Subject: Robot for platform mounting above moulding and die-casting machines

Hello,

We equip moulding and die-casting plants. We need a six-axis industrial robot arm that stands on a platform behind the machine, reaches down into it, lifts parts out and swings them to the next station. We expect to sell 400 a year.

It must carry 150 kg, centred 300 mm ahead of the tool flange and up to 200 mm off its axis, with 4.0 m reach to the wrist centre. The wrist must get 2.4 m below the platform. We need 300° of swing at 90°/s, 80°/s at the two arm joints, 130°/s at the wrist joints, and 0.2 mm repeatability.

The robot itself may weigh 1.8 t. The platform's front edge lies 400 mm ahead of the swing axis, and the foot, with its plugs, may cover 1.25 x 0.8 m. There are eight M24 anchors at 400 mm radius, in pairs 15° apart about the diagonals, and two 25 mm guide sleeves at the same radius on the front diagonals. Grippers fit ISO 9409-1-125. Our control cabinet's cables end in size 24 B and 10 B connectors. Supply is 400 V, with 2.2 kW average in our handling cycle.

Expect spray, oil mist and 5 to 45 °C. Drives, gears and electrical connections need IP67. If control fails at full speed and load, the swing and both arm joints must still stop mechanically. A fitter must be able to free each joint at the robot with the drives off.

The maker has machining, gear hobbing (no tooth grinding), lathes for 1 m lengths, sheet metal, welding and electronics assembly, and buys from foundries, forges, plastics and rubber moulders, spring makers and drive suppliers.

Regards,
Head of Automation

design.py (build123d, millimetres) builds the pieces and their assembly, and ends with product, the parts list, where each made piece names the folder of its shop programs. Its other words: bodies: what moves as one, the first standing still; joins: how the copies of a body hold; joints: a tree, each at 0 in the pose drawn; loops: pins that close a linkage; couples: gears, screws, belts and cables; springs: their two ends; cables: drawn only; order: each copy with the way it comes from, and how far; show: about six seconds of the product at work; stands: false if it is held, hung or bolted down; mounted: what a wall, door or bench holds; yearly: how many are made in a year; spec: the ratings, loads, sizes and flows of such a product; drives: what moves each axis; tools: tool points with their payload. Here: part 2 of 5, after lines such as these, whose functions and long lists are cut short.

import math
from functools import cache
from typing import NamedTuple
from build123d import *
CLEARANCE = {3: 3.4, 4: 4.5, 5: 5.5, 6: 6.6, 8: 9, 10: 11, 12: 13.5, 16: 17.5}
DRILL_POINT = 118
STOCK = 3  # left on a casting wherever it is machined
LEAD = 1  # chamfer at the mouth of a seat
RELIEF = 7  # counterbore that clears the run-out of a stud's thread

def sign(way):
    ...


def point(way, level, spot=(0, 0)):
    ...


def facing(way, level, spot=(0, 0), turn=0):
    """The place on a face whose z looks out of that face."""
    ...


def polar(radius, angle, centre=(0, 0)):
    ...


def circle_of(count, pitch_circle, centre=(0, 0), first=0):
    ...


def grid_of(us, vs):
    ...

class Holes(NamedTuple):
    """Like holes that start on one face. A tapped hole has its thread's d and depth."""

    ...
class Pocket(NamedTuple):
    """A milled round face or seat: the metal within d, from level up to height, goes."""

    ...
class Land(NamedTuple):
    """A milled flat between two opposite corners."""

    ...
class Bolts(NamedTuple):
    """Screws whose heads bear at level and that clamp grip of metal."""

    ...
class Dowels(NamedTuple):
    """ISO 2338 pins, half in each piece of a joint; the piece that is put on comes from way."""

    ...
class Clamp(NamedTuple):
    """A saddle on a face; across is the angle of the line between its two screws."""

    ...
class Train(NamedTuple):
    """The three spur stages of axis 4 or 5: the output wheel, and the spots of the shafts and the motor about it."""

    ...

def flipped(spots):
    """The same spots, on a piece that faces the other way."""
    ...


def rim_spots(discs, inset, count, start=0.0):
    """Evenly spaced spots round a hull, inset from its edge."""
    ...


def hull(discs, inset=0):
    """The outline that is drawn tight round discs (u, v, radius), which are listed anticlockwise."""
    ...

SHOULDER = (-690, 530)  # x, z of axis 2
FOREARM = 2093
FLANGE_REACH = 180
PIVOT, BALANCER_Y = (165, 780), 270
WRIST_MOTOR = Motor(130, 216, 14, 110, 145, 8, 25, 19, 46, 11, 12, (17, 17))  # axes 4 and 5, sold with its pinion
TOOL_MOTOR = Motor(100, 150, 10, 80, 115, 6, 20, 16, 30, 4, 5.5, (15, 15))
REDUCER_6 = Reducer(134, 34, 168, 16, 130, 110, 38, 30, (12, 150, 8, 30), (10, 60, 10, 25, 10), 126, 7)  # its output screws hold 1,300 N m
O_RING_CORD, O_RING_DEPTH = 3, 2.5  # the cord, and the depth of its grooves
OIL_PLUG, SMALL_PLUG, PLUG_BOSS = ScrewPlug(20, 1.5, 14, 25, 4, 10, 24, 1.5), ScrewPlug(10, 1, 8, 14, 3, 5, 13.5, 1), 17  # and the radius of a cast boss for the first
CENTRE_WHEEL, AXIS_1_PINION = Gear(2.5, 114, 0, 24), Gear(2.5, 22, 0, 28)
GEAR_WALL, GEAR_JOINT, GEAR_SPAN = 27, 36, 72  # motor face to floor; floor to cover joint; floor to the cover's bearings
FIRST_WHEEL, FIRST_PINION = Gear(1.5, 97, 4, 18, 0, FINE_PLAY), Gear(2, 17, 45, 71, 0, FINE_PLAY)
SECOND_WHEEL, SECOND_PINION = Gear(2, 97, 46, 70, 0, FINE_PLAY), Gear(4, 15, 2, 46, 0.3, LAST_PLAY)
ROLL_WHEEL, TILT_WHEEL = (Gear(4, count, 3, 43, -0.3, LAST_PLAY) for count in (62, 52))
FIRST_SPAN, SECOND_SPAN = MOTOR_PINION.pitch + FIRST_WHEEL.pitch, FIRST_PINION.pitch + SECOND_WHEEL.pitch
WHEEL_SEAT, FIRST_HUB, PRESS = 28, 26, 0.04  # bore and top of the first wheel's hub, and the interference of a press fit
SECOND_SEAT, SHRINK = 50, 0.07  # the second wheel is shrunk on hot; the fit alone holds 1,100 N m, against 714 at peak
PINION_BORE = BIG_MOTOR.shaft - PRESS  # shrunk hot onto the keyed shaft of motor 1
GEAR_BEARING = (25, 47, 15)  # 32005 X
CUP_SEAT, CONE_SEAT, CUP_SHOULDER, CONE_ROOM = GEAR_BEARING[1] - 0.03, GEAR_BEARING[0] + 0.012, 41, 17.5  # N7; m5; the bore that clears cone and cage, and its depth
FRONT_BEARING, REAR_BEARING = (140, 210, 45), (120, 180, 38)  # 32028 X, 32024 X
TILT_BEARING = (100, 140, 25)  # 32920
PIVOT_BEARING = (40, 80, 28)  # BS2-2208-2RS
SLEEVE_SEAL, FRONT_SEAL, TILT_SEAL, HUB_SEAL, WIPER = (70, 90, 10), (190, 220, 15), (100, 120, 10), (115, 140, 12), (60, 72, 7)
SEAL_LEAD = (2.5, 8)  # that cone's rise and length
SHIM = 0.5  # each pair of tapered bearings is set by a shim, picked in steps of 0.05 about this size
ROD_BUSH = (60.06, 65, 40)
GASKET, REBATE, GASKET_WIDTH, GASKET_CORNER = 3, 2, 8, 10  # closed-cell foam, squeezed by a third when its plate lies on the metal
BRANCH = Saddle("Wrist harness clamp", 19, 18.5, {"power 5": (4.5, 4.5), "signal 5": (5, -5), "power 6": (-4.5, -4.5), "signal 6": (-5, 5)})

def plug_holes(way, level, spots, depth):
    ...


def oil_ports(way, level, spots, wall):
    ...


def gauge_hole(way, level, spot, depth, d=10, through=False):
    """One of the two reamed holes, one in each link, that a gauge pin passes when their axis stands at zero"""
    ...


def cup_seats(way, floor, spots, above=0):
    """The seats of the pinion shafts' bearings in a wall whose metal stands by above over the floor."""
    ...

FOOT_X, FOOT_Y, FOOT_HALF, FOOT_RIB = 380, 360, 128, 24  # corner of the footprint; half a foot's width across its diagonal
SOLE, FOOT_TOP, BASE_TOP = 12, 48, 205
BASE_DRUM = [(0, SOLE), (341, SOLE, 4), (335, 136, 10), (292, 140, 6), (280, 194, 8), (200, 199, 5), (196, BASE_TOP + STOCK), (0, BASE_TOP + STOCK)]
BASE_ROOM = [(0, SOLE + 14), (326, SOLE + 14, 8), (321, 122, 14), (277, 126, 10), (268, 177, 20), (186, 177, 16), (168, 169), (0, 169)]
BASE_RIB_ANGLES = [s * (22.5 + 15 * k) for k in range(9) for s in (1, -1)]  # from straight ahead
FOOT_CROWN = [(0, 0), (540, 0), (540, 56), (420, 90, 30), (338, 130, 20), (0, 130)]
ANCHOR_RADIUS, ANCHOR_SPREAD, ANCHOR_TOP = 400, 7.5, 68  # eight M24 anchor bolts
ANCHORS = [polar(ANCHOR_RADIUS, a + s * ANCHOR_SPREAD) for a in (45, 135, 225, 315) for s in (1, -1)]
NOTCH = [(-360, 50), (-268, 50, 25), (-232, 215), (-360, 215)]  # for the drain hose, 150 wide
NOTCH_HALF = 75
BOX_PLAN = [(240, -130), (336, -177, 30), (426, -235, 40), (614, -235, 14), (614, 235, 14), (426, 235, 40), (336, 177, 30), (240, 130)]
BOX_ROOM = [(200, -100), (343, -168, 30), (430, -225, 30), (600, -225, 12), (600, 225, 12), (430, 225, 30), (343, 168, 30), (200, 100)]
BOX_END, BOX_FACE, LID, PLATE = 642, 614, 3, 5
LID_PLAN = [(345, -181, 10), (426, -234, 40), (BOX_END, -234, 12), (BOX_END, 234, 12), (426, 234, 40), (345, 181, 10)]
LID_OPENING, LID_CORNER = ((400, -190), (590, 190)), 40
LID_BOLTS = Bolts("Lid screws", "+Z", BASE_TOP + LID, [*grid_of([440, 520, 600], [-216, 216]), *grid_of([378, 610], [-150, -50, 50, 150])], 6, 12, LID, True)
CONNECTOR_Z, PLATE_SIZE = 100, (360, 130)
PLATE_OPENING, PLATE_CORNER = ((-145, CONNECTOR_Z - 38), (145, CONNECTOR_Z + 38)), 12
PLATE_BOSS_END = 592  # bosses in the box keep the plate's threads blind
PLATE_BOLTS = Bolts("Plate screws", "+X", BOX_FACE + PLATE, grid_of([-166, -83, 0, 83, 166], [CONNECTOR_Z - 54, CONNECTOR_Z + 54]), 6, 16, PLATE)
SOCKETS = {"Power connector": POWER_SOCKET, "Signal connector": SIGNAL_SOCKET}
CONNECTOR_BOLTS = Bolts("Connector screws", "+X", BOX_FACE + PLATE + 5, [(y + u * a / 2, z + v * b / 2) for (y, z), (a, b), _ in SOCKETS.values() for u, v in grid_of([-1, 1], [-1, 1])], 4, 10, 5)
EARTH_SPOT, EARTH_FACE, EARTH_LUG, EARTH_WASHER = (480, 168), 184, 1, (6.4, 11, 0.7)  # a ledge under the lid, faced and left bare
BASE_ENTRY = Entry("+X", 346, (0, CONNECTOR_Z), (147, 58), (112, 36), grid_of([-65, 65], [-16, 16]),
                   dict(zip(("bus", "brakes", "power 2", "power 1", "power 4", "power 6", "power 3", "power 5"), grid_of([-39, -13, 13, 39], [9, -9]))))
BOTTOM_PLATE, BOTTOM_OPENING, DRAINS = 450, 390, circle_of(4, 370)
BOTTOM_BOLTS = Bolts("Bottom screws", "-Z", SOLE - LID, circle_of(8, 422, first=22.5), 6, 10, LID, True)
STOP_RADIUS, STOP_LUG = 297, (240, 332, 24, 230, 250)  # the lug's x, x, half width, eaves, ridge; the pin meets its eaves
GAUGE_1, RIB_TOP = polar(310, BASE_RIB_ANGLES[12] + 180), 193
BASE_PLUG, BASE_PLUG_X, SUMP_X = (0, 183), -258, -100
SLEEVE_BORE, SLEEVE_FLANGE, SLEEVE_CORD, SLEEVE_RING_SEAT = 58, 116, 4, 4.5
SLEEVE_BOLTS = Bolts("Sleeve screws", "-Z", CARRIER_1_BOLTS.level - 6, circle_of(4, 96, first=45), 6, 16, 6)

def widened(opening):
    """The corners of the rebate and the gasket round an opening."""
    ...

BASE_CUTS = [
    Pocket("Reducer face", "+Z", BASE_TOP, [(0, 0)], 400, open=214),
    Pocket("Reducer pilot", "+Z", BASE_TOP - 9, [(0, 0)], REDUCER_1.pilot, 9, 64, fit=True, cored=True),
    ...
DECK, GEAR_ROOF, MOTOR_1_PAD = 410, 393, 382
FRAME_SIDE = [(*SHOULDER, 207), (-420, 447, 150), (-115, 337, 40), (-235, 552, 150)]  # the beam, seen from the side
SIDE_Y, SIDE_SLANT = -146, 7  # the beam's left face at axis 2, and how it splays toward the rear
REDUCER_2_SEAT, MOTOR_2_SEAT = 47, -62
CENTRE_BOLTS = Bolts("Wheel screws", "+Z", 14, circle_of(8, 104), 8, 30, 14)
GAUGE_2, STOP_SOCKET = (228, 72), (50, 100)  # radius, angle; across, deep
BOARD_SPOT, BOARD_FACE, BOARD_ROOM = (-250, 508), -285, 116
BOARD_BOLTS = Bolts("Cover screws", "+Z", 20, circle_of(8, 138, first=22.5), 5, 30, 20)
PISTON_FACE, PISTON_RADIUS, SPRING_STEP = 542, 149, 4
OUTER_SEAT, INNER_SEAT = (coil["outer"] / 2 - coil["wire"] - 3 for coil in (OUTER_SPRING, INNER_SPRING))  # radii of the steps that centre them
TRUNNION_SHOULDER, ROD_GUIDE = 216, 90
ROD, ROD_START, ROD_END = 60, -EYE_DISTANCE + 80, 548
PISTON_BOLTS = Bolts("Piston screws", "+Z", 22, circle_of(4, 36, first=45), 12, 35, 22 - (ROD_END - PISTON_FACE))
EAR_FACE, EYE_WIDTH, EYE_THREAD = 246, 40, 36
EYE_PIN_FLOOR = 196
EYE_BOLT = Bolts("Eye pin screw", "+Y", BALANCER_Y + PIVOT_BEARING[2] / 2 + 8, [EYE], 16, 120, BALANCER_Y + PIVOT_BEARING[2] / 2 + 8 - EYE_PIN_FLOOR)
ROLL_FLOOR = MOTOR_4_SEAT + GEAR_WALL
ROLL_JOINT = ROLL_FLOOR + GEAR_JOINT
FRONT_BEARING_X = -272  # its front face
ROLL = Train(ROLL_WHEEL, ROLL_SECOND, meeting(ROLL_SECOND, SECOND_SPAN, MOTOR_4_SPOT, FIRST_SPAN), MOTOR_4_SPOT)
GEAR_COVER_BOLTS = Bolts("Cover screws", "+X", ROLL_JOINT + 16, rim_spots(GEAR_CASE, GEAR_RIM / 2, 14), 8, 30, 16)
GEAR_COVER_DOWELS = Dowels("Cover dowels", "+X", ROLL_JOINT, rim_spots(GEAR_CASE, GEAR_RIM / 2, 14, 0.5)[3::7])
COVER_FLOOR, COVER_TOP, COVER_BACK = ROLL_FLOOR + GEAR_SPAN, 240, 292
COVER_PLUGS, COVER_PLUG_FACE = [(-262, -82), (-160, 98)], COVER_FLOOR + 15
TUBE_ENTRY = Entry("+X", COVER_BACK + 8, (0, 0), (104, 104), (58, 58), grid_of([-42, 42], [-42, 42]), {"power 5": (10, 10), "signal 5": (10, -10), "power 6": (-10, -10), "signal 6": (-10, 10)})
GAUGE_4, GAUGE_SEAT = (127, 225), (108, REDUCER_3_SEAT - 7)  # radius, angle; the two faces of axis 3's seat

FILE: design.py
GEAR_COVER_CUTS = [
    Land("Joint face", "-X", ROLL_JOINT, (-345, -198), (175, 200)),
    *cup_seats("-X", COVER_FLOOR + SHIM, ROLL.shafts, SHIM),
    GEAR_COVER_DOWELS.above,
    Pocket("Entry face", "+X", TUBE_ENTRY.level, [(0, 0)], 156, open=74), TUBE_ENTRY.bolts.tapped,
    Pocket("Seal seat", "+X", COVER_BACK - SLEEVE_SEAL[2], [(0, 0)], SLEEVE_SEAL[1], TUBE_ENTRY.level - COVER_BACK + SLEEVE_SEAL[2], 74, fit=True, cored=True),
    GEAR_COVER_BOLTS.sunk(34), GEAR_COVER_BOLTS.clear,
    *oil_ports("+X", COVER_PLUG_FACE, COVER_PLUGS, COVER_PLUG_FACE - COVER_FLOOR),
]

# ---------------------------------------------------------------- forearm; its pieces have z running forward
TUBE, TUBE_WALL, COLLAR = 88.5, 8, 118  # radii
TUBE_START, COLLAR_X, WRIST_JOINT = -310, -1073, 498  # joints: two from the arm house's origin, the last from the wrist centre
FOREARM_LENGTH = TUBE_START - COLLAR_X
EXTENSION_LENGTH = FOREARM - WRIST_JOINT + COLLAR_X
SHAFT_LENGTH = ROLL_FLOOR + 4 - TUBE_START
ROOT_PILOT, COLLAR_PILOT, TUBE_PILOT, TUBE_FLANGE = 114, 176, 150, 26
# Shaft and tube are two castings, as the lathe takes 1,000 at most; their screws are driven through the tube, into blind holes
SHAFT_BOLTS = Bolts("Forearm screws", "+Z", TUBE_FLANGE, circle_of(16, 136, first=11.25), 12, 45, TUBE_FLANGE)
COLLAR_BOLTS = Bolts("Collar screws", "-Z", -TUBE_FLANGE, circle_of(12, 208, first=15), 12, 45, TUBE_FLANGE)
EXTENSION_BOLTS = COLLAR_BOLTS._replace(name="Wrist screws", length=55)  # 2.4 diameters of thread in the light alloy
SHAFT_DOWEL, COLLAR_DOWEL = Dowels("Dowel", "+Z", 0, [(80, 0)]), Dowels("Dowel", "+Z", 0, [(104, 0)])
ROLL_HUB, ROLL_WEB = 4, 18  # the roll wheel's two joint faces
ROLL_BOLTS, ROLL_DOWEL = Bolts("Wheel screws", "+Z", ROLL_WEB + 4, circle_of(12, 96)[1:], 12, 40, ROLL_WEB + 4 - ROLL_HUB), Dowels("Wheel dowel", "+Z", ROLL_HUB, circle_of(12, 96)[:1])
WEAR_SLEEVE, WEAR_SEAT = 34, 180  # length and bore of the front seal's track
FOREARM_GAUGE, EAR_TOP = polar(GAUGE_4[0], -GAUGE_4[1]), 22
FOREARM_CLAMP = Clamp(BRANCH, "-X", 78, (0, 102), 0)  # opposite the window; the twist of axis 4 ends here
OVAL_MIDDLE, OVAL_FACE, OVAL_SHEET = 100, 102, 6
WINDOW_SPOT, OVAL_WINDOW, OVAL_REBATE = (0, OVAL_MIDDLE + 2), (62, 88), (80, 106)  # the window, and the rebate for its gasket
OVAL = [(-47, 72, 30), (-47, -40, 30), (0, -84, 22), (47, -40, 30), (47, 72, 30)]
OVAL_BOLTS = Bolts("Oval cover screws", "+Z", OVAL_SHEET, [(0, -64), (-26, 57), (26, 57)], 5, 16, OVAL_SHEET, True)
FOREARM_LANDS = [Land("Oval cover face", "-X", -OVAL_FACE, (-62, OVAL_MIDDLE - 100), (62, OVAL_MIDDLE + 90)),
                 Land("Gasket rebate", "-X", REBATE - OVAL_FACE, *([c + s * side / 2 for c, side in zip(WINDOW_SPOT, OVAL_REBATE)] for s in (-1, 1)), REBATE, OVAL_REBATE[0] / 2)]

# ---------------------------------------------------------------- wrist, from its centre
FORK_GAP, FORK_THROAT, LEFT_FACE, MOTOR_5_SEAT = 89, 195, -138, 100
TILT_FLOOR = MOTOR_5_SEAT + GEAR_WALL
TILT_JOINT = TILT_FLOOR + GEAR_JOINT
LEFT_CHEEK = [(-22, 0, 113), (130, 0, 118), (362, 0, 102), (130, 0, 118)]
RIGHT_CHEEK = [(2, 0, 129), (110, 0, 131), (330, 0, 100), (110, 0, 131)]
TILT_GEAR_ROOM = [(0, 0, 110), (118, 0, 110), (330, 0, 80), (118, 0, 110)]
FORK_ROWS = [(90, 108, 30), (200, 124, 40), (280, 128, 50), (400, 123, 80), (472, 117, 112)]  # x, half height, corner radius
FORK_WALL = 10
TILT_SECOND = (TILT_WHEEL.pitch + SECOND_PINION.pitch, 0)
TILT_FIRST = (TILT_SECOND[0] + SECOND_SPAN, 0)
MOTOR_5_SPOT = (TILT_FIRST[0] + FIRST_SPAN, 0)
TILT = Train(TILT_WHEEL, TILT_SECOND, TILT_FIRST, MOTOR_5_SPOT)
MOTOR_5_BOLTS = WRIST_MOTOR.bolts("-Y", MOTOR_5_SEAT, MOTOR_5_SPOT)._replace(length=30)  # the fork's threads are two diameters long or more
FORK_CLAMP = Clamp(BRANCH, "-Y", -110, (150, 48), 90)
GAUGE_5, RIM_HOLES = (-12, -97), [(-12, 97), (217, 97), (217, -97), (441, -38)]
WRIST_COVER_LOW, WRIST_COVER_HIGH = 182, 206  # over the tilt wheel, and over the second wheel
WRIST_PLUGS, PLUG_WALL = [((38, -92), WRIST_COVER_LOW + 6), ((190, 70), WRIST_COVER_HIGH + 8)], 15  # spot, level; a plug ends 2.5 inside this wall, and 4.5 or more from the wheel beneath
CABLE_COVER_OUT = -182
CABLE_COVER_BOLTS = Bolts("Cable cover screws", "-Y", LEFT_FACE - 12, [(x, s * z) for x, z in ((-76, 70), (49, 96), (172, 96), (295, 88), (415, 66)) for s in (1, -1)], 8, 30, 12)
WRIST_COVER_BOLTS = Bolts("Gear cover screws", "+Y", TILT_JOINT + 8, rim_spots(RIGHT_CHEEK, 9, 18), 6, 25, 8)
WRIST_COVER_DOWELS = Dowels("Cover dowels", "+Y", TILT_JOINT, rim_spots(RIGHT_CHEEK, 10, 18, 0.5)[4::9])
WRIST_BOLTS = EXTENSION_BOLTS._replace(way="+X", level=WRIST_JOINT + TUBE_FLANGE)
WRIST_DOWEL = COLLAR_DOWEL._replace(way="+X", level=WRIST_JOINT)
BEARING_SHOULDER = TILT_FLOOR - TILT_BEARING[2]
TILT_SEAT = TILT_BEARING[1] - 2 * PRESS  # the light alloy still grips the cups when it is 40 K warmer
FORK_CUTS = [
    Land("Gear cover face", "+Y", TILT_JOINT, (-145, -149), (448, 149)),
    Pocket("Tilt bearing seat", "+Y", BEARING_SHOULDER, [(0, 0)], TILT_SEAT, TILT_BEARING[2], 112, fit=True, cored=True),
    Pocket("Seal seat", "+Y", FORK_GAP - 1, [(0, 0)], TILT_SEAL[1], BEARING_SHOULDER - FORK_GAP + 1, TILT_SEAL[1], fit=True, cored=True),
    *cup_seats("+Y", TILT_FLOOR, TILT.shafts),
    WRIST_COVER_BOLTS.tapped, WRIST_COVER_DOWELS.below,
    Land("Cable cover face", "-Y", LEFT_FACE, (-145, -128), (474, 128)),
    Pocket("Tilt bearing seat", "-Y", -BEARING_SHOULDER, [(0, 0)], TILT_SEAT, -LEFT_FACE - BEARING_SHOULDER, 112, fit=True, cored=True),
    Pocket("Seal seat", "-Y", 1 - FORK_GAP, [(0, 0)], TILT_SEAL[1], BEARING_SHOULDER - FORK_GAP + 1, TILT_SEAL[1], fit=True, cored=True),
    Land("Motor face", "-Y", MOTOR_5_SEAT, (MOTOR_5_SPOT[0] - 68, -68), (MOTOR_5_SPOT[0] + 68, 68), corner=31.5),
    Pocket("Motor pilot", "-Y", MOTOR_5_SEAT + 8, [MOTOR_5_SPOT], WRIST_MOTOR.pilot, 8, 40, fit=True, cored=True),
    CABLE_COVER_BOLTS.tapped, MOTOR_5_BOLTS.tapped, FORK_CLAMP.bolts.tapped, gauge_hole("-Y", LEFT_FACE, GAUGE_5, -LEFT_FACE - FORK_GAP + 0.5, 8, True),
    Pocket("Flange face", "+X", WRIST_JOINT, [(0, 0)], 2 * COLLAR + 6, open=142),
    Pocket("Flange pilot", "+X", WRIST_JOINT - 8, [(0, 0)], TUBE_PILOT, 8, 126, fit=True, cored=True),
    WRIST_BOLTS.tapped, WRIST_DOWEL.below,
]
CABLE_COVER_CUTS = [
    Land("Joint face", "+Y", LEFT_FACE, (-145, -128), (474, 128)),
    CABLE_COVER_BOLTS.sunk(30), CABLE_COVER_BOLTS.clear,
    Holes("Dress bracket", "-Y", CABLE_COVER_OUT, grid_of([146], [-35, 35]), 16, 12, "tap"),
    Holes("Gauge pin's way", "+Y", LEFT_FACE, [GAUGE_5], 9, 31, through=True), Holes("Jacking threads", "+Y", LEFT_FACE, RIM_HOLES, 8, 31, "tap", True),
    Holes("Dress bracket pins", "-Y", CABLE_COVER_OUT, grid_of([116], [-41, 41]), 6, 10),
]
WRIST_COVER_CUTS = [
    Land("Joint face", "-Y", TILT_JOINT, (-145, -149), (448, 149)),
    *cup_seats("-Y", TILT_FLOOR + GEAR_SPAN + SHIM, TILT.shafts, SHIM),
    WRIST_COVER_DOWELS.above, WRIST_COVER_BOLTS.sunk(WRIST_COVER_LOW - WRIST_COVER_BOLTS.level), WRIST_COVER_BOLTS.clear,
    *(cut for spot, level in WRIST_PLUGS for cut in oil_ports("+Y", level, [spot], PLUG_WALL)),
]
REDUCER_6_SEAT, HUB_SEAT, HUB_PAD = -114, 82, 86
MOTOR_6_SEAT = REDUCER_6_SEAT + REDUCER_6.spigot_length
CASE_6_BOLTS, CARRIER_6_BOLTS = REDUCER_6.case_bolts("-X", REDUCER_6_SEAT), REDUCER_6.output_bolts("-X", REDUCER_6_SEAT)
MOTOR_6_BOLTS = TOOL_MOTOR.bolts("+X", MOTOR_6_SEAT)
CASE_6_DOWEL, CARRIER_6_DOWEL = REDUCER_6.case_dowel("-X", REDUCER_6_SEAT), REDUCER_6.output_dowel("-X", REDUCER_6_SEAT)
HUB_BORE, HUB_PILOT, HUB_CIRCLE, HUB_END, HUB_TOP = 40, 96, 76, HUB_SEAT - TILT_FLOOR, 8  # levels count from the gear case's floor
# The tilt wheel's screws hold 2,900 N m by friction, and its two dowels 1,800 more; the left hub only bears, and leaves room for the cables.
WHEEL_BOLTS = Bolts("Wheel screws", "+Z", HUB_TOP, [spot for k, spot in enumerate(circle_of(12, HUB_CIRCLE)) if k % 6], 12, 70, HUB_TOP - HUB_END)
HUB_BOLTS = WHEEL_BOLTS._replace(name="Hub screws", spots=[spot for k, spot in enumerate(circle_of(8, HUB_CIRCLE)) if k % 4], m=10)
WHEEL_DOWELS = Dowels("Hub dowels", "+Z", HUB_END, circle_of(2, HUB_CIRCLE), 10, 20)
HUB_DOWEL = WHEEL_DOWELS._replace(spots=WHEEL_DOWELS.spots[1:])
TILT_SIDE, TILT_BACK, MOTOR_6_ROOM = [(35, 35, 34), (-44, 35, 34), (-44, -35, 34), (35, -35, 34)], 84, 104  # open at the rear, where motor 6 is plugged in
MOTOR_HOOD, MOTOR_HOOD_END = [(20, 0, 36), (-42, 0, 36)], 146
MOTOR_COVER_BOLTS = Bolts("Motor cover screws", "+X", TILT_BACK + 8, [polar(26, 45 + 90 * k, corner) for k, corner in enumerate(TILT_SIDE)], 5, 20, 8)
GROMMET, GROMMET_LAY = (-108, -94), {"power 6": (0, 6), "signal 6": (0, -6)}  # grips the cables of motor 6 in the left hub
GAUGE_6, TILT_EAR = polar(73, 195), -85
TILT_CUTS = [
    Pocket("Reducer face", "-X", REDUCER_6_SEAT, [(0, 0)], 178, open=126),
    Pocket("Reducer pilot", "-X", MOTOR_6_SEAT + 20, [(0, 0)], REDUCER_6.spigot, REDUCER_6.spigot_length + 20, 102, fit=True, cored=True),
    CASE_6_BOLTS.tapped, CASE_6_DOWEL.below,
    Land("Motor cover face", "+X", TILT_BACK, (-90, -81), (81, 81)), MOTOR_COVER_BOLTS.tapped,
    *(cut for way, bolts, pins in (("+Y", WHEEL_BOLTS, WHEEL_DOWELS), ("-Y", HUB_BOLTS, HUB_DOWEL)) for cut in (
        Pocket("Hub pad", way, sign(way) * HUB_PAD, [(0, 0)], 126),
        Pocket("Hub pilot", way, sign(way) * HUB_SEAT, [(0, 0)], HUB_PILOT, HUB_PAD - HUB_SEAT, fit=True),
        bolts.tapped._replace(way=way, level=sign(way) * HUB_SEAT), pins.below._replace(way=way, level=sign(way) * HUB_SEAT))),
    gauge_hole("-Y", TILT_EAR, GAUGE_5, 12, 8), Holes("Tool cable lug", "-Z", -96, [(-84, 0)], 8, 10, "tap"),
]
MOTOR_COVER_CUTS = [Land("Joint face", "-X", TILT_BACK, (-90, -81), (81, 81)), MOTOR_COVER_BOLTS.clear_from_joint]
TOOL_FACE = FLANGE_REACH + REDUCER_6_SEAT - REDUCER_6.face  # thickness of the tool flange
TOOL_SPOTS = circle_of(12, 125, first=90)  # ISO 9409-1-125: M10 threads, a 10 H7 dowel hole, an 80 H7 bore, 160 h8 outside

# ---------------------------------------------------------------- boards; z runs out of the frame, from the cover's joint
BOARD_THICKNESS, BOARD_COVER_HEIGHT, BOARD_COVER_FLOOR = 1.6, 27, 17
BRAKE_BOARD = [(-32, -45), (32, -45), (45, -32), (45, 32), (32, 45), (-32, 45), (-45, 32), (-45, -32)]
MEASUREMENT_BOARD = [(-26, -45), *BRAKE_BOARD[1:-1], (-45, 8), (-32, 8), (-26, 2)]  # notched for the brake board's plugs
SUPPLY_PLUG, BRAKE_PLUG, SIGNAL_PLUG, BATTERY_PLUG = (-36, -26), (-37, -3), (31, -32), (-33, 30)
RESOLVER_PLUGS = [(-20, 39), (-3, 39), (14, 39), (40, 14), (40, -3), (40, -20)]  # clear of the battery's holder
BOARD_POSTS = [(-39, 16), (-18, -38), (14, -38), (34, 29)]
BUTTONS = [(-26, 33), (-6, 33), (14, 33), (32, 12), (32, -8), (32, -28)]
BUTTON_WELL, BUTTON_TIP = (18, 6), 25  # each button lies 2 deep in a well of its own, which only a fingertip enters
# A nut draws each button's head down on the well's floor, and so squeezes the O-ring in the head's groove by a fifth; the board is soldered on afterwards, and bears no load
BUTTON_THREAD, BUTTON_NUT, BUTTON_GROOVE = (12, 0.75), (14, 2.5), (15.8, 1.2)  # d, pitch; across flats, high; across, deep
WELL_FLOOR = BOARD_COVER_HEIGHT - BUTTON_WELL[1]
SERVICE_CAP = (-10, -18)
BOARD_O_RING, BUTTON_O_RING = 121, (12, 1.5)
SPACERS = (8, 20, 20)  # cover to brake board, on to the measurement board, on to the battery

# ---------------------------------------------------------------- turned pieces: (radius, z, corner radius or -chamfer), anticlockwise
SLEEVE_TOP, TUBE_TOP, TUBE_RIM, TRACK = DECK + 20, COVER_BACK - ROLL_FLOOR + 5, 128, SLEEVE_SEAL[0] / 2 - 0.02


def sleeve_mouth(top):
    return [(TRACK, top - SEAL_LEAD[1]), (TRACK - SEAL_LEAD[0], top), (SLEEVE_BORE / 2, top, 2)]


CABLE_SLEEVE = [(SLEEVE_BORE / 2, SLEEVE_BOLTS.level, 2), (SLEEVE_FLANGE / 2, SLEEVE_BOLTS.level, -0.5), (SLEEVE_FLANGE / 2, SLEEVE_BOLTS.joint, -0.5), (TRACK, SLEEVE_BOLTS.joint), *sleeve_mouth(SLEEVE_TOP)]
CABLE_TUBE = [(SLEEVE_BORE / 2, 8, -1), (TRACK, 8, -0.5), (TRACK, ROLL_WEB), (TUBE_RIM / 2, ROLL_WEB, -0.5), (TUBE_RIM / 2, ROLL_BOLTS.level, -0.5), (TRACK, ROLL_BOLTS.level), *sleeve_mouth(TUBE_TOP)]
# The socket takes the blow and the stud only keeps the pin in. In an overrun the pin bends at 16,700 N m, which is 250 kN on the lug and 240 MPa in its root, and is then renewed:
# it has taken the 10.7 kJ of axis 1 and its motor at full speed, reach and load when it leans 37 degrees, and stays behind the lug up to 60.
PIN_SHANK, PIN_STUD = STOP_SOCKET[0] / 2 - 0.02, -STOP_SOCKET[1] - 36
STOP_PIN = [(0, PIN_STUD), (12, PIN_STUD, -2), (12, -STOP_SOCKET[1]), (PIN_SHANK, -STOP_SOCKET[1], -1), (PIN_SHANK, 4), (24, 16), (24, 90, -3), (0, 90)]
CENTRE_BLANK = [(42, 0, -1), (CENTRE_WHEEL.tip, 0), (CENTRE_WHEEL.tip, CENTRE_WHEEL.z1), (122, CENTRE_WHEEL.z1, -1), (122, CENTRE_BOLTS.level, 2), (42, CENTRE_BOLTS.level, -1)]


def wheel_blank(gear, bore, hub=()):
    return [(bore / 2, gear.z0, -0.5), (gear.tip, gear.z0), (gear.tip, gear.z1), *hub, (bore / 2, hub[-1][1] if hub else gear.z1, -0.5)]


PINION_BLANK, SECOND_BLANK = wheel_blank(AXIS_1_PINION, PINION_BORE), wheel_blank(SECOND_WHEEL, SECOND_SEAT)
FIRST_BLANK = wheel_blank(FIRST_WHEEL, WHEEL_SEAT, [(25, FIRST_WHEEL.z1, 2), (25, FIRST_HUB, -1)])
SECOND_WHEEL_CUTS = [Pocket("Web", "+Z", SECOND_WHEEL.z1 - 12, [(0, 0)], 168, 12, boss=88)]
JOURNAL = CONE_SEAT / 2
FRONT_JOURNAL, REAR_JOURNAL, HUB_JOURNAL = ((size[0] + PRESS) / 2 for size in (FRONT_BEARING, REAR_BEARING, TILT_BEARING))  # n6
JOURNAL_LENGTH, SEAT, SHRINK_SEAT, NECK = GEAR_BEARING[2], (WHEEL_SEAT + PRESS) / 2, (SECOND_SEAT + SHRINK) / 2, FIRST_PINION.root - 0.1
NECK_START = FIRST_PINION.z0 - 12  # the hob runs out in this neck
SHAFT_FOOT = [(0, -JOURNAL_LENGTH), (JOURNAL, -JOURNAL_LENGTH, -1), (JOURNAL, 0)]
SHAFT_HEAD = [(JOURNAL, GEAR_SPAN), (JOURNAL, GEAR_SPAN + JOURNAL_LENGTH, -1), (0, GEAR_SPAN + JOURNAL_LENGTH)]
FIRST_SHAFT = [*SHAFT_FOOT, (SEAT, 0, -0.5), (SEAT, FIRST_HUB), (16, FIRST_HUB), (16, NECK_START), (NECK, NECK_START), (NECK, FIRST_PINION.z0), (FIRST_PINION.tip, FIRST_PINION.z0),
               (FIRST_PINION.tip, FIRST_PINION.z1), (NECK, FIRST_PINION.z1), (NECK, GEAR_SPAN), *SHAFT_HEAD]
SECOND_SHAFT = [*SHAFT_FOOT, (16, 0), (16, SECOND_PINION.z0), (SECOND_PINION.tip, SECOND_PINION.z0), (SECOND_PINION.tip, SECOND_PINION.z1), (SHRINK_SEAT, SECOND_PINION.z1),
                (SHRINK_SEAT, SECOND_WHEEL.z1, -0.5), (16, SECOND_WHEEL.z1), (16, GEAR_SPAN), *SHAFT_HEAD]
FIRST_KEY, SECOND_KEY = (WHEEL_SEAT / 2, (FIRST_WHEEL.z0 + FIRST_HUB) / 2), (SECOND_SEAT / 2, (SECOND_WHEEL.z0 + SECOND_WHEEL.z1) / 2)  # the seat's radius, the key's middle
ROLL_BLANK = [(35, ROLL_HUB, -0.5), (REAR_JOURNAL + 0.02, ROLL_HUB), (REAR_JOURNAL + 0.02, SHIM, -0.5), (70, SHIM), (70, ROLL_WHEEL.z0), (ROLL_WHEEL.tip, ROLL_WHEEL.z0), (ROLL_WHEEL.tip, ROLL_WHEEL.z1),
              (106, ROLL_WHEEL.z1, -1), (106, ROLL_WEB, 3), (35, ROLL_WEB, -0.5)]
HUB_CONE = HUB_END + 4 + SEAL_LEAD[1]
HUB_NOSE = [(HUB_PILOT / 2 - 0.02, HUB_END, -0.5), (HUB_PILOT / 2 - 0.02, HUB_END + 4), (HUB_JOURNAL, HUB_CONE)]
TILT_BLANK = [(0, HUB_END), *HUB_NOSE, (HUB_JOURNAL, 0), (58, 0), (58, TILT_WHEEL.z0), (TILT_WHEEL.tip, TILT_WHEEL.z0), (TILT_WHEEL.tip, TILT_WHEEL.z1), (0, TILT_WHEEL.z1)]
TILT_HUB = [(HUB_BORE / 2, HUB_END, 2), *HUB_NOSE, (HUB_JOURNAL, SHIM), (HUB_SEAL[0] / 2, SHIM, -0.5), (HUB_SEAL[0] / 2, HUB_TOP - 2), (HUB_SEAL[0] / 2 - 1, HUB_TOP), (HUB_BORE / 2, HUB_TOP, 3)]
TOOL_FLOOR = CARRIER_6_BOLTS.grip
TOOL_FLANGE = [(REDUCER_6.pilot / 2, 0, -0.5), (56, 0, -1), (56, 10), (80, 10, -1), (80, TOOL_FACE, -1), (40, TOOL_FACE, -1), (40, TOOL_FLOOR), (REDUCER_6.pilot / 2, TOOL_FLOOR, -0.5)]
WEAR_SIDE = [(WEAR_SEAT / 2, -WEAR_SLEEVE, -0.5), (FRONT_SEAL[0] / 2 - SEAL_LEAD[0], -WEAR_SLEEVE), (FRONT_SEAL[0] / 2, SEAL_LEAD[1] - WEAR_SLEEVE), (FRONT_SEAL[0] / 2, 0, -0.5), (WEAR_SEAT / 2, 0, -1)]
ROD_GUIDE_LENGTH = 204
ROD_GUIDE_SIDE = [(WIPER[1] / 2, -26, -1), (52, -26, -2), (52, -14), (92, -14, -2), (92, 0, -0.5), (ROD_GUIDE / 2 - 0.02, 0), (ROD_GUIDE / 2 - 0.02, 36), (41, 44), (41, ROD_GUIDE_LENGTH, -2), (ROD_BUSH[1] / 2, ROD_GUIDE_LENGTH, -1),
                  (ROD_BUSH[1] / 2, ROD_GUIDE_LENGTH - ROD_BUSH[2]), (31, ROD_GUIDE_LENGTH - ROD_BUSH[2]), (31, ROD_BUSH[2] - 19), (ROD_BUSH[1] / 2, ROD_BUSH[2] - 19), (ROD_BUSH[1] / 2, -19, -0.5), (WIPER[1] / 2, -19)]
PISTON = [(0, -12), (INNER_SEAT, -12, -2), (INNER_SEAT, -SPRING_STEP), (OUTER_SEAT, -SPRING_STEP, -1), (OUTER_SEAT, 0), (PISTON_RADIUS, 0, -1), (PISTON_RADIUS, 14),
          (70, PISTON_BOLTS.level), (0, PISTON_BOLTS.level)]
PISTON_CUTS = [Pocket("Rod seat", "-Z", ROD_END - PISTON_FACE, [(0, 0)], ROD, ROD_END - PISTON_FACE + 12, fit=True), Pocket("Screw face", "+Z", PISTON_BOLTS.level, [(0, 0)], 80), PISTON_BOLTS.clear]
ROD_EYE = [(0, -54), (54, -54, 40), (54, 38, 30), (30, 68, 10), (30, 80, -0.5), (EYE_THREAD / 2, 80), (EYE_THREAD / 2, 128, -2), (0, 128)]
EYE_CUTS = [
    Land("Cheek", "+Y", EYE_WIDTH / 2, (-85, -75), (85, 70), 35, 25), Pocket("Bearing seat", "+Y", -PIVOT_BEARING[2] / 2, [(0, 0)], PIVOT_BEARING[1] - PRESS, (EYE_WIDTH + PIVOT_BEARING[2]) / 2, fit=True),
    Land("Cheek", "-Y", -EYE_WIDTH / 2, (-85, -75), (85, 70), 35, 25), Pocket("Shoulder bore", "-Y", 1 - PIVOT_BEARING[2] / 2, [(0, 0)], 72, (EYE_WIDTH - PIVOT_BEARING[2]) / 2 + 1),
]
PIN_HEAD = BALANCER_Y + PIVOT_BEARING[2] / 2 - EYE_PIN_FLOOR
EYE_PIN = [(8.75, 0.5), (19.99, 0.5, -1), (19.99, PIN_HEAD), (25, PIN_HEAD, -0.5), (25, EYE_BOLT.grip, -2), (8.75, EYE_BOLT.grip)]
SPACER_LENGTH = BALANCER_Y - PIVOT_BEARING[2] / 2 - EAR_FACE
EYE_SPACER = [(20.1, 0, -0.5), (25, 0, -0.5), (25, SPACER_LENGTH, -0.5), (20.1, SPACER_LENGTH, -0.5)]
FRONT_SEAT_Z, REAR_SEAT_Z = TUBE_START - FRONT_BEARING_X, TUBE_START - ROLL_FLOOR + REAR_BEARING[2]
TUBE_SHAFT = [(33, -SHAFT_LENGTH, -1), (REAR_JOURNAL, -SHAFT_LENGTH, -1), (REAR_JOURNAL, REAR_SEAT_Z + 6), (62, REAR_SEAT_Z + 12), (62, FRONT_SEAT_Z - 64), (FRONT_JOURNAL, FRONT_SEAT_Z - 48), (FRONT_JOURNAL, FRONT_SEAT_Z),
              (75, FRONT_SEAT_Z), (75, -WEAR_SLEEVE), (WEAR_SEAT / 2 + PRESS, -WEAR_SLEEVE, -1), (WEAR_SEAT / 2 + PRESS, 0, -0.5), (ROOT_PILOT / 2 - 0.08, 0), (ROOT_PILOT / 2 - 0.08, 6, -1), (50, 6, -1), (50, -380, 20), (33, -425, 20)]
TUBE_BORE = TUBE - TUBE_WALL
FOREARM_SIDE = [(ROOT_PILOT / 2, 0, -1), (100, 0, -1), (100, EAR_TOP, -3), (92.5, EAR_TOP), (92.5, 190), (TUBE, 222), (TUBE, FOREARM_LENGTH - TUBE_FLANGE - 42), (TUBE + 3, FOREARM_LENGTH - TUBE_FLANGE - 24),
                (TUBE + 3, FOREARM_LENGTH - TUBE_FLANGE), (COLLAR, FOREARM_LENGTH - TUBE_FLANGE, -4), (COLLAR, FOREARM_LENGTH, -1), (COLLAR_PILOT / 2 - 0.08, FOREARM_LENGTH), (COLLAR_PILOT / 2 - 0.08, FOREARM_LENGTH + 6, -1),
                (TUBE_BORE, FOREARM_LENGTH + 6), (TUBE_BORE, TUBE_FLANGE), (ROOT_PILOT / 2, TUBE_FLANGE)]
EXTENSION_SIDE = [(COLLAR_PILOT / 2, 0, -1), (COLLAR, 0, -1), (COLLAR, 34, 12), (TUBE, 54, 14), (TUBE, EXTENSION_LENGTH - TUBE_FLANGE - 22), (TUBE + 3, EXTENSION_LENGTH - TUBE_FLANGE - 14), (TUBE + 3, EXTENSION_LENGTH - TUBE_FLANGE),
                  (COLLAR, EXTENSION_LENGTH - TUBE_FLANGE, -4), (COLLAR, EXTENSION_LENGTH, -1), (TUBE_PILOT / 2 - 0.08, EXTENSION_LENGTH), (TUBE_PILOT / 2 - 0.08, EXTENSION_LENGTH + 6, -1), (64, EXTENSION_LENGTH + 6),
                  (64, EXTENSION_LENGTH - 24, 10), (TUBE_BORE, EXTENSION_LENGTH - 56, 20), (TUBE_BORE, 8), (COLLAR_PILOT / 2, 8)]


def shifted(feature, by):
    return feature._replace(level=feature.level + by)


TUBE_SHAFT_HOLES = [SHAFT_BOLTS.tapped, SHAFT_DOWEL.below, *(holes._replace(way="-Z", level=-SHAFT_LENGTH) for holes in (ROLL_BOLTS.tapped, ROLL_DOWEL.below))]
FOREARM_HOLES = [SHAFT_BOLTS.clear_from_joint, SHAFT_DOWEL.above, shifted(COLLAR_BOLTS, FOREARM_LENGTH).clear_from_joint, shifted(COLLAR_DOWEL, FOREARM_LENGTH).below,
                 Holes("Oval cover screws", "-X", -OVAL_FACE, [(u, OVAL_MIDDLE + v) for u, v in OVAL_BOLTS.spots], 5, 12, "tap"),
                 FOREARM_CLAMP.bolts.tapped, gauge_hole("-Z", STOCK, FOREARM_GAUGE, EAR_TOP - STOCK, 8, True)]
EXTENSION_HOLES = [COLLAR_BOLTS.tapped, COLLAR_DOWEL.above, shifted(COLLAR_BOLTS, EXTENSION_LENGTH).clear_from_joint, shifted(COLLAR_DOWEL, EXTENSION_LENGTH).below]
TOOL_HOLES = [Holes("Tool threads", "+Z", TOOL_FACE, TOOL_SPOTS[1:], 10, TOOL_FACE - 10, "tap", True), Holes("Tool dowel hole", "+Z", TOOL_FACE, TOOL_SPOTS[:1], 10, 12, "ream"),
              gauge_hole("+Z", TOOL_FACE, *flipped([GAUGE_6]), TOOL_FACE - 10, 6, True), CARRIER_6_BOLTS.clear._replace(way="-Z", level=0), CARRIER_6_DOWEL.below._replace(way="-Z", level=0)]
ROD_HOLES = [Holes("Thread relief", "-Z", 0, [(0, 0)], EYE_THREAD + 1, RELIEF), Holes("Eye thread", "-Z", RELIEF, [(0, 0)], EYE_THREAD, 47, "tap"), PISTON_BOLTS.tapped._replace(level=ROD_END - ROD_START)]
STOP_PIN_HOLES = [Holes("Tommy hole", "+X", 24, [(0, 78)], 8, 48, through=True)]

BOARD_COVER_CUTS = [
    Pocket("Joint face", "-Z", 0, [(0, 0)], 180, open=104), Pocket("Board room", "-Z", BOARD_COVER_FLOOR, [(0, 0)], BOARD_ROOM, BOARD_COVER_FLOOR, cored=True),
    Pocket("O-ring groove", "-Z", O_RING_DEPTH, [(0, 0)], BOARD_O_RING + 7, O_RING_DEPTH, boss=BOARD_O_RING - 1),
    Holes("Spacer threads", "-Z", BOARD_COVER_FLOOR, BOARD_POSTS, 3, 6, "tap"),
    BOARD_BOLTS.sunk(BOARD_COVER_HEIGHT - BOARD_BOLTS.level), BOARD_BOLTS.clear,
    Holes("Button holes", "+Z", BOARD_COVER_HEIGHT, BUTTONS, 12.2, BOARD_COVER_HEIGHT - BOARD_COVER_FLOOR, through=True),
    Pocket("Button wells", "+Z", WELL_FLOOR, BUTTONS, *BUTTON_WELL),
    plug_holes("+Z", BOARD_COVER_HEIGHT, [SERVICE_CAP], BOARD_COVER_HEIGHT - BOARD_COVER_FLOOR),
]


# ---------------------------------------------------------------- sketches and features
def strokes(points):
    """The lines and arcs (start, end, centre) round points (u, v), each with a corner radius or a negative chamfer if it has one."""
    ends = []
    for k, (u, v, *r) in enumerate(points):
        here, r = Vector(u, v), r[0] if r else 0
        back, on = ((Vector(p[:2]) - here).normalized() for p in (points[k - 1], points[(k + 1) % len(points)]))
        half = math.radians(back.get_angle(on)) / 2
        cut = r / math.tan(half) if r > 0 else -r
        ends.append((here + back * cut, here + on * cut, here + (back + on).normalized() * (r / math.sin(half)) if r > 0 else None))
    runs = [run for a, b in zip(ends, ends[1:] + ends[:1]) for run in (a, (a[1], b[0], None))]
    return [run for run in runs if (run[1] - run[0]).length > 1e-6]


def outline(points):
    return Face(Wire([Edge.make_line(a, b) if c is None else Edge.make_three_point_arc(a, c + (a + b - c * 2).normalized() * (a - c).length, b) for a, b, c in strokes(points)]))


def oblong(low, high, r=0):
    return outline([(low[0], low[1], r), (high[0], low[1], r), (high[0], high[1], r), (low[0], high[1], r)])


def centred(spot, width, height, r=0):
    return oblong((spot[0] - width / 2, spot[1] - height / 2), (spot[0] + width / 2, spot[1] + height / 2), r)


def oval(spot, width, height):
    return hull([(spot[0], spot[1] + s * (height - width) / 2, width / 2) for s in (1, -1)])


def octagon(across, corner, r=0):
    a, b = across / 2, across / 2 - corner
    return [(u, v, r) for u, v in ((a, -b), (a, b), (b, a), (-b, a), (-a, b), (-a, -b), (-b, -a), (b, -a))]


def sector(centre, inner, outer, angles, r=6):
    """A stop lug between two angles."""
    arcs = [Edge.make_three_point_arc(*(polar(radius, t, centre) for t in (angles[0], sum(angles) / 2, angles[1]))) for radius in (outer, inner)]
    lug = Face(Wire([*arcs, *(Edge.make_line(arcs[0] @ t, arcs[1] @ t) for t in (0, 1))]))
    return lug.fillet_2d(r, lug.vertices().sort_by_distance(centre)[2:])


def plane(axis, level):
    return {"X": Plane.YZ.offset(level), "Y": Plane.XZ.offset(-level), "Z": Plane.XY.offset(level)}[axis]


def prism(sketch, axis, start, end, mode=Mode.ADD, edge=0):
    """Extrudes a sketch along an axis; edge rounds the rim of its far end."""
    solid = extrude(plane(axis, start) * sketch, abs(end - start), dir=point(axis, end - start).normalized(), mode=Mode.PRIVATE).solid()
    if edge:
        solid = solid.fillet(edge, rim(solid, axis, end))
    return solid if mode == Mode.PRIVATE else add(solid, mode=mode)


def rim(solid, axis, level):
    return solid.edges().filter_by(lambda e: all(abs(tuple(e @ t)["XYZ".index(axis)] - level) < 1e-3 for t in (0, 0.4, 1)))


def spin(profile, axis="Z", spot=(0, 0), mode=Mode.ADD):
    """Revolves a profile of (radius, level) about an axis through spot."""
    solid = revolve(Plane.XZ * outline(profile), Axis.Z, mode=Mode.PRIVATE).solid().moved(facing("+" + axis, 0, spot))
    return solid if mode == Mode.PRIVATE else add(solid, mode=mode)


def boss(axis, spots, radius, start, end, mode=Mode.ADD, edge=0, draft=0):
    """Round bosses or holes from start to end, where they have that radius."""
    root = radius + abs(end - start) * math.tan(math.radians(draft))
    add([spin([(0, start), (root, start), (radius, end, edge), (0, end)], axis, spot, Mode.PRIVATE) for spot in spots], mode=mode)


def crown(discs, axis, steps, edge=0, mode=Mode.ADD):
    """A hull that is drawn in step by step: (level, inset). All but its first rim are rounded by edge."""
    solid = loft([plane(axis, level) * hull(discs, inset) for level, inset in steps], ruled=True, mode=Mode.PRIVATE).solid()
    if edge:
        solid = solid.fillet(edge, [e for level, _ in steps[1:] for e in rim(solid, axis, level)])
    return solid if mode == Mode.PRIVATE else add(solid, mode=mode)


def cutter(cut):
    """What one feature takes away, with its level at z = 0."""
    r = cut.d / 2
    if isinstance(cut, Pocket):
        top, lead = cut.height, LEAD if cut.fit else 0
        if cut.boss:
            return spin([(cut.boss / 2, 0), (r, 0), (r, top + 0.1), (cut.boss / 2 - lead - 0.1 * lead, top + 0.1), (cut.boss / 2, top - LEAD)], mode=Mode.PRIVATE)
        return spin([(0, 0), (r, 0), (r, top - LEAD), (r + lead + 0.1 * lead, top + 0.1), (0, top + 0.1)], mode=Mode.PRIVATE)
    if cut.through:
        return spin([(0, -cut.depth - 0.5), (r, -cut.depth - 0.5), (r, 0.5), (0, 0.5)], mode=Mode.PRIVATE)
    tip = cut.drilled + cut.drill / 2 / math.tan(math.radians(DRILL_POINT / 2))
    foot = [(cut.drill / 2, -cut.drilled), (cut.drill / 2, -cut.depth), (r, -cut.depth)] if cut.kind == "tap" else [(r, -cut.drilled)]
    return spin([(0, -tip), *foot, (r, 0.5), (0, 0.5)], mode=Mode.PRIVATE)


def machine(cuts):
    """Takes faces and seats, and then holes, out of the part that is being built."""
    lands = [prism(oblong(c.low, c.high, c.corner), c.way[1], c.level, c.level + sign(c.way) * (c.height + 0.1), Mode.PRIVATE) for c in cuts if isinstance(c, Land)]
    faces, seats, holes = ([tool.moved(facing(c.way, c.level, spot)) for c in group for tool in [cutter(c)] for spot in c.spots] for group in (
        [c for c in cuts if isinstance(c, Pocket) and not c.fit], [c for c in cuts if isinstance(c, Pocket) and c.fit], [c for c in cuts if isinstance(c, Holes)]))
    for tools in (lands + faces, seats, holes):
        if tools:
            add(tools, mode=Mode.SUBTRACT)


def core_out(cuts):
    """Leaves the large seats of a casting open, with STOCK on wall and floor."""
    cores = []
    for cut in (c for c in cuts if isinstance(c, Pocket) and c.cored):
        floor, r, top = -3 if cut.open == cut.d else STOCK, cut.d / 2 - STOCK, cut.height + STOCK + 0.5
        cores += [spin([(0, floor), (r, floor), (r, top), (0, top)], mode=Mode.PRIVATE).moved(facing(cut.way, cut.level, spot)) for spot in cut.spots]
    add(cores, mode=Mode.SUBTRACT)


def machined(casting, cuts):
    with BuildPart() as piece:
        add(casting)
        machine(cuts)
    return piece.part


def teeth(gear):
    """The toothed rim as the hob leaves it, with a gap at +x: involute flanks, and under them the path of the hob's rounded corner."""
    angle, m, pitch, root = math.radians(20), gear.module, gear.pitch, gear.root
    corner = (math.pi * m / 4 - 1.25 * m * math.tan(angle) + gear.backlash / 2) / pitch

    def half_gap(r):
        run, roll = math.sqrt(max(r * r - root * root, 0)), math.acos(min(pitch * math.cos(angle) / r, 1))
        involute = (math.pi * m / 4 - gear.shift * m * math.tan(angle) + gear.backlash / 2) / pitch + math.tan(roll) - roll - math.tan(angle) + angle
        rounding = 0.12 * m * max(1 - math.sqrt((r - root) / (0.75 * m)), 0) ** 2
        trochoid = corner + abs(math.atan(run / root) - run / pitch) - rounding / r
        return math.degrees(trochoid if run < (pitch - root) / math.tan(angle) else involute)

    radii, step, edges = [root + (gear.tip - root) * f for f in (0, 0.015, 0.06, 0.14, 0.28, 0.5, 0.75, 1)], 360 / gear.teeth, []
    for at in (k * step for k in range(gear.teeth)):
        rising = [Vector(polar(r, at + half_gap(r))) for r in radii]
        falling = [Vector(polar(r, at + step - half_gap(r))) for r in radii[::-1]]
        edges += [Edge.make_spline(rising), Edge.make_three_point_arc(rising[-1], polar(gear.tip, at + step / 2), falling[0]), Edge.make_spline(falling),
                  Edge.make_three_point_arc(falling[-1], polar(root, at + step), polar(root, at + step + half_gap(root)))]
    return prism(Face(Wire(edges), [Wire.make_circle(root - 0.6)]), "Z", gear.z0, gear.z1, Mode.PRIVATE)


def eased(rows, count):
    """Rows at even steps on curves that pass through the given ones without overshooting."""
    steps = [math.dist(a, b) for a, b in zip(rows, rows[1:])]
    rates = [[(v - u) / h for u, v in zip(a, b)] for a, b, h in zip(rows, rows[1:], steps)]
    slopes = [rates[0], *([2 * p * q / (p + q) if p * q > 0 else 0 for p, q in zip(a, b)] for a, b in zip(rates, rates[1:])), rates[-1]]
    out = []
    for i in range(count):
        s, k = i * sum(steps) / (count - 1), 0
        while k < len(steps) - 1 and s > steps[k]:
            s, k = s - steps[k], k + 1
        t, h = s / steps[k], steps[k]
        out.append([(1 + 2 * t) * (1 - t) ** 2 * a + t * (1 - t) ** 2 * h * p + t * t * (3 - 2 * t) * b + t * t * (t - 1) * h * q for a, b, p, q in zip(rows[k], rows[k + 1], slopes[k], slopes[k + 1])])
    return out


def clamp_pad(clamp, height):
    """The cast pad under a cable's saddle."""
    prism(hull([(*end, 13) for end in clamp.bolts.spots]), clamp.way[1], clamp.level - sign(clamp.way) * height, clamp.level, edge=2)


def entry_pad(entry, wall):
    """The cast pad under a cable entry, with the window that the plugs pass."""
    axis, inward = entry.way[1], -sign(entry.way)
    prism(centred(entry.spot, entry.size[0] + 6, entry.size[1] + 6, 8), axis, entry.level + inward * wall, entry.level, edge=2)
    prism(centred(entry.spot, *entry.window, 6), axis, entry.level + inward * (wall + 6), entry.level - inward, Mode.SUBTRACT)


def scallops(centre, radius, angles, start, end):
    """Shallow flutes in a ring, over the ends of its reducer's screws."""
    add([spin([(0, start), (7, start, 4), (7, end, 4), (0, end)], "Y", polar(radius, angle, centre), Mode.PRIVATE) for angle in angles], mode=Mode.SUBTRACT)


def wedge(size, r):
    """A trapezium whose flanks point at its axis, which lies toward -x."""
    length, inner, outer = (side / 2 for side in size)
    return outline([(-length, -inner, r), (length, -outer, r), (length, outer, r), (-length, inner, r)])


# ---------------------------------------------------------------- base
def foot(sx, sy):
    """A foot: a strip along the diagonal, trimmed to the corner of the footprint, with a rib on each side and a pad beneath."""
    side, turn = FOOT_HALF * math.sqrt(2), math.degrees(math.atan2(sy, sx))
    plan = outline([(sx * x, sy * y, r) for x, y, r in ((FOOT_X, FOOT_X - side, 10), (FOOT_X, FOOT_Y, 35 if sx < 0 else 70), (FOOT_Y - side, FOOT_Y, 10), (110, 110 + side, 0), (110 + side, 110, 0))])
    with BuildPart() as part:
        prism(plan, "Z", SOLE, 140)
        spin(FOOT_CROWN, mode=Mode.INTERSECT)
        add(prism(oblong((FOOT_RIB - FOOT_HALF, FOOT_TOP), (FOOT_HALF - FOOT_RIB, 200), 8), "X", 200, 560, Mode.PRIVATE).rotate(Axis.Z, turn), mode=Mode.SUBTRACT)
        add(prism(centred((ANCHOR_RADIUS - 2, 0), 70, 156, 30), "Z", SOLE + 1, -STOCK, Mode.PRIVATE).rotate(Axis.Z, turn))
    return part.part


@cache
def base_casting():
    with BuildPart() as room:
        spin(BASE_ROOM)
        prism(outline([(*polar(406, a), 0) for a in (0, 90, 180, 270)]), "Z", 0, BASE_TOP, Mode.INTERSECT)  # flats behind the feet
        prism(outline([(-360, 0), (-252, 0), (-214, 215), (-360, 215)]), "Y", -NOTCH_HALF - 14, NOTCH_HALF + 14, Mode.SUBTRACT)
        prism(oblong((-260, -14), (-150, 14)), "Z", 180, 170, Mode.SUBTRACT, 4)  # round the oil way
    box_room = prism(outline(BOX_ROOM), "Z", SOLE + 10, 176, Mode.PRIVATE, 8) - spin([(0, 0), (341, 0), (335, 140, 10), (296, 180), (0, 180)], mode=Mode.PRIVATE)
    with BuildPart() as base:
        spin(BASE_DRUM)
        rib = loft([Plane.XY.offset(z) * oblong((268, -half), (outer, half), 5) for z, half, outer in ((130, 17, 333), (RIB_TOP, 10, 322))], mode=Mode.PRIVATE).solid()
        rib = rib.fillet(4, rim(rib, "Z", RIB_TOP))
        add([rib.rotate(Axis.Z, 180 + a) for a in BASE_RIB_ANGLES])
        add([foot(sx, sy) for sx in (1, -1) for sy in (1, -1)])
        recess = prism(oblong((FOOT_RIB - FOOT_HALF + 1, FOOT_TOP + 1), (FOOT_HALF - FOOT_RIB - 1, 122), 18), "X", 360, 302, Mode.PRIVATE, 10)
        with PolarLocations(0, 4, 45):
            add(recess, mode=Mode.SUBTRACT)
        boss("Z", ANCHORS, 21, FOOT_TOP - 1, ANCHOR_TOP + STOCK, draft=5)
        prism(outline(BOX_PLAN), "Z", SOLE, BASE_TOP - 6, edge=4)
        prism(outline([(x - (x == BOX_END) * 30, y, r) for x, y, r in LID_PLAN]), "Z", 180, BASE_TOP + STOCK)
        prism(outline([(600, 171), (613, 171), (BOX_END, 197, 3), (BOX_END, BASE_TOP + STOCK), (600, BASE_TOP + STOCK)]), "Y", -226, 226)  # the drip lip over the connectors
        prism(centred((0, CONNECTOR_Z), PLATE_SIZE[0] + 6, PLATE_SIZE[1] + 6, 12), "X", 594, BOX_FACE + STOCK)
        inner, outer, half, eaves, ridge = STOP_LUG
        prism(outline([(-half, 190), (half, 190), (half, eaves, 10), (half / 3, ridge, 6), (-half / 3, ridge, 6), (-half, eaves, 10)]), "X", inner, outer)
        notch = prism(outline(NOTCH), "Y", -NOTCH_HALF, NOTCH_HALF, Mode.PRIVATE)
        add(notch.fillet(16, [e for s in (1, -1) for e in rim(notch, "Y", s * NOTCH_HALF) if e.center().X > -355 and e.center().Z < 210]), mode=Mode.SUBTRACT)
        boss("X", [BASE_PLUG], PLUG_BOSS, -230, BASE_PLUG_X - STOCK, edge=2)
        add([room.part, box_room], mode=Mode.SUBTRACT)
        boss("X", PLATE_BOLTS.spots, 8, PLATE_BOSS_END + 10, PLATE_BOSS_END, edge=2, draft=10)
        entry_pad(BASE_ENTRY, 34)
        prism(oblong(*LID_OPENING, LID_CORNER), "Z", 170, BASE_TOP + 5, Mode.SUBTRACT)
        prism(hull([(*EARTH_SPOT, 14), (EARTH_SPOT[0], 214, 14)]), "Z", EARTH_FACE + STOCK, EARTH_FACE - 21, edge=4)
        prism(oblong(*PLATE_OPENING, PLATE_CORNER), "X", 590, 630, Mode.SUBTRACT)
        boss("Z", [(0, 0)], BOTTOM_OPENING / 2, 0, 40, Mode.SUBTRACT)
        core_out(BASE_CUTS)
        boss("Z", [(0, 0)], 32, 160, 215, Mode.SUBTRACT)
    return base.part


def make_base():
    return machined(base_casting(), BASE_CUTS)


def plate(sketch, thickness, spots, d):
    with BuildPart() as sheet:
        prism(sketch, "Z", 0, thickness)
        with Locations(*spots):
            Hole(d / 2, 2 * thickness)
    return sheet.part


def disc(d):
    return Face(Wire.make_circle(d / 2))


def make_box_lid():
    return plate(outline(LID_PLAN), LID, LID_BOLTS.spots, CLEARANCE[LID_BOLTS.m])


def make_bottom_plate():
    return plate(disc(BOTTOM_PLATE), LID, BOTTOM_BOLTS.spots + DRAINS, CLEARANCE[BOTTOM_BOLTS.m])


def gasket(opening, corner):
    with BuildPart() as sheet:
        prism(oblong(*widened(opening), GASKET_CORNER), "Z", 0, GASKET)
        prism(oblong(*opening, corner), "Z", 0, GASKET, Mode.SUBTRACT)
    return sheet.part


def make_lid_gasket():
    return gasket(LID_OPENING, LID_CORNER)


def make_plate_gasket():
    return gasket(PLATE_OPENING, PLATE_CORNER)


PLATE_THREADS = CONNECTOR_BOLTS.tapped_through(PLATE)._replace(way="+Z", level=PLATE)


def make_connector_plate(tapped=True):
    with BuildPart() as sheet:
        add(plate(centred((0, CONNECTOR_Z), *PLATE_SIZE, 10), PLATE, PLATE_BOLTS.spots, CLEARANCE[PLATE_BOLTS.m]))
        for spot, _, window in SOCKETS.values():
            prism(centred(spot, *window, 3), "Z", 0, PLATE, Mode.SUBTRACT)
        machine([PLATE_THREADS] if tapped else [])
    return sheet.part


def turned(profile, cuts=(), gear=None):
    """A revolved piece with its holes; with a gear, teeth take the place of the profile's rim."""
    with BuildPart() as piece:
        spin([(gear.root - 0.3 if gear and r == gear.tip else r, *rest) for r, *rest in profile])
        machine(cuts)
        if gear:
            add(teeth(gear))
    return piece.part


def make_cable_sleeve():
    return turned(CABLE_SLEEVE, [SLEEVE_BOLTS.clear])


def make_stop_pin():
    return turned(STOP_PIN, STOP_PIN_HOLES)


# ---------------------------------------------------------------- frame
def side_y(x):
    return SIDE_Y - (x - SHOULDER[0]) * math.tan(math.radians(SIDE_SLANT))


def beam(wall=0):
    """The beam from the drum to the shoulder, or with wall the room in it: splayed on the left, scooped out on the right behind the balancer."""

    def splayed(depth, inset):
        return Plane((SHOULDER[0], SIDE_Y + depth, 0), polar(1, -SIDE_SLANT), polar(1, -90 - SIDE_SLANT)) * Pos(-SHOULDER[0], 0) * hull(FRAME_SIDE, inset)

    with BuildPart() as part:
        sides = [plane("Y", REDUCER_2_SEAT - 3 - wall) * hull(FRAME_SIDE, wall), splayed(54 + wall / 4, wall), splayed(wall, 20 + wall / 2)]
        solid = loft(sides, ruled=True, mode=Mode.PRIVATE).solid()
        add(solid if wall else solid.fillet(9, solid.faces().filter_by(GeomType.PLANE).sort_by(Axis.Y)[0].edges()))
        cove = [] if wall else [(DECK - 4, -215, -62), (DECK + 6, -250, -84), (DECK + 28, -281, -98)]  # spreads the beam's foot over the deck
        steps = [*cove, (DECK - 4 - wall, -270, -102) if wall else (DECK + 60, -308, -102), (760, -480, -102)]
        loft([Plane.XY.offset(z) * outline([(x - 1.6 * wall, 90), (x + 130 - 1.6 * wall, y - wall, 90), (40, y - wall), (40, 90)]) for z, x, y in steps], ruled=True, mode=Mode.SUBTRACT)
    return part.part
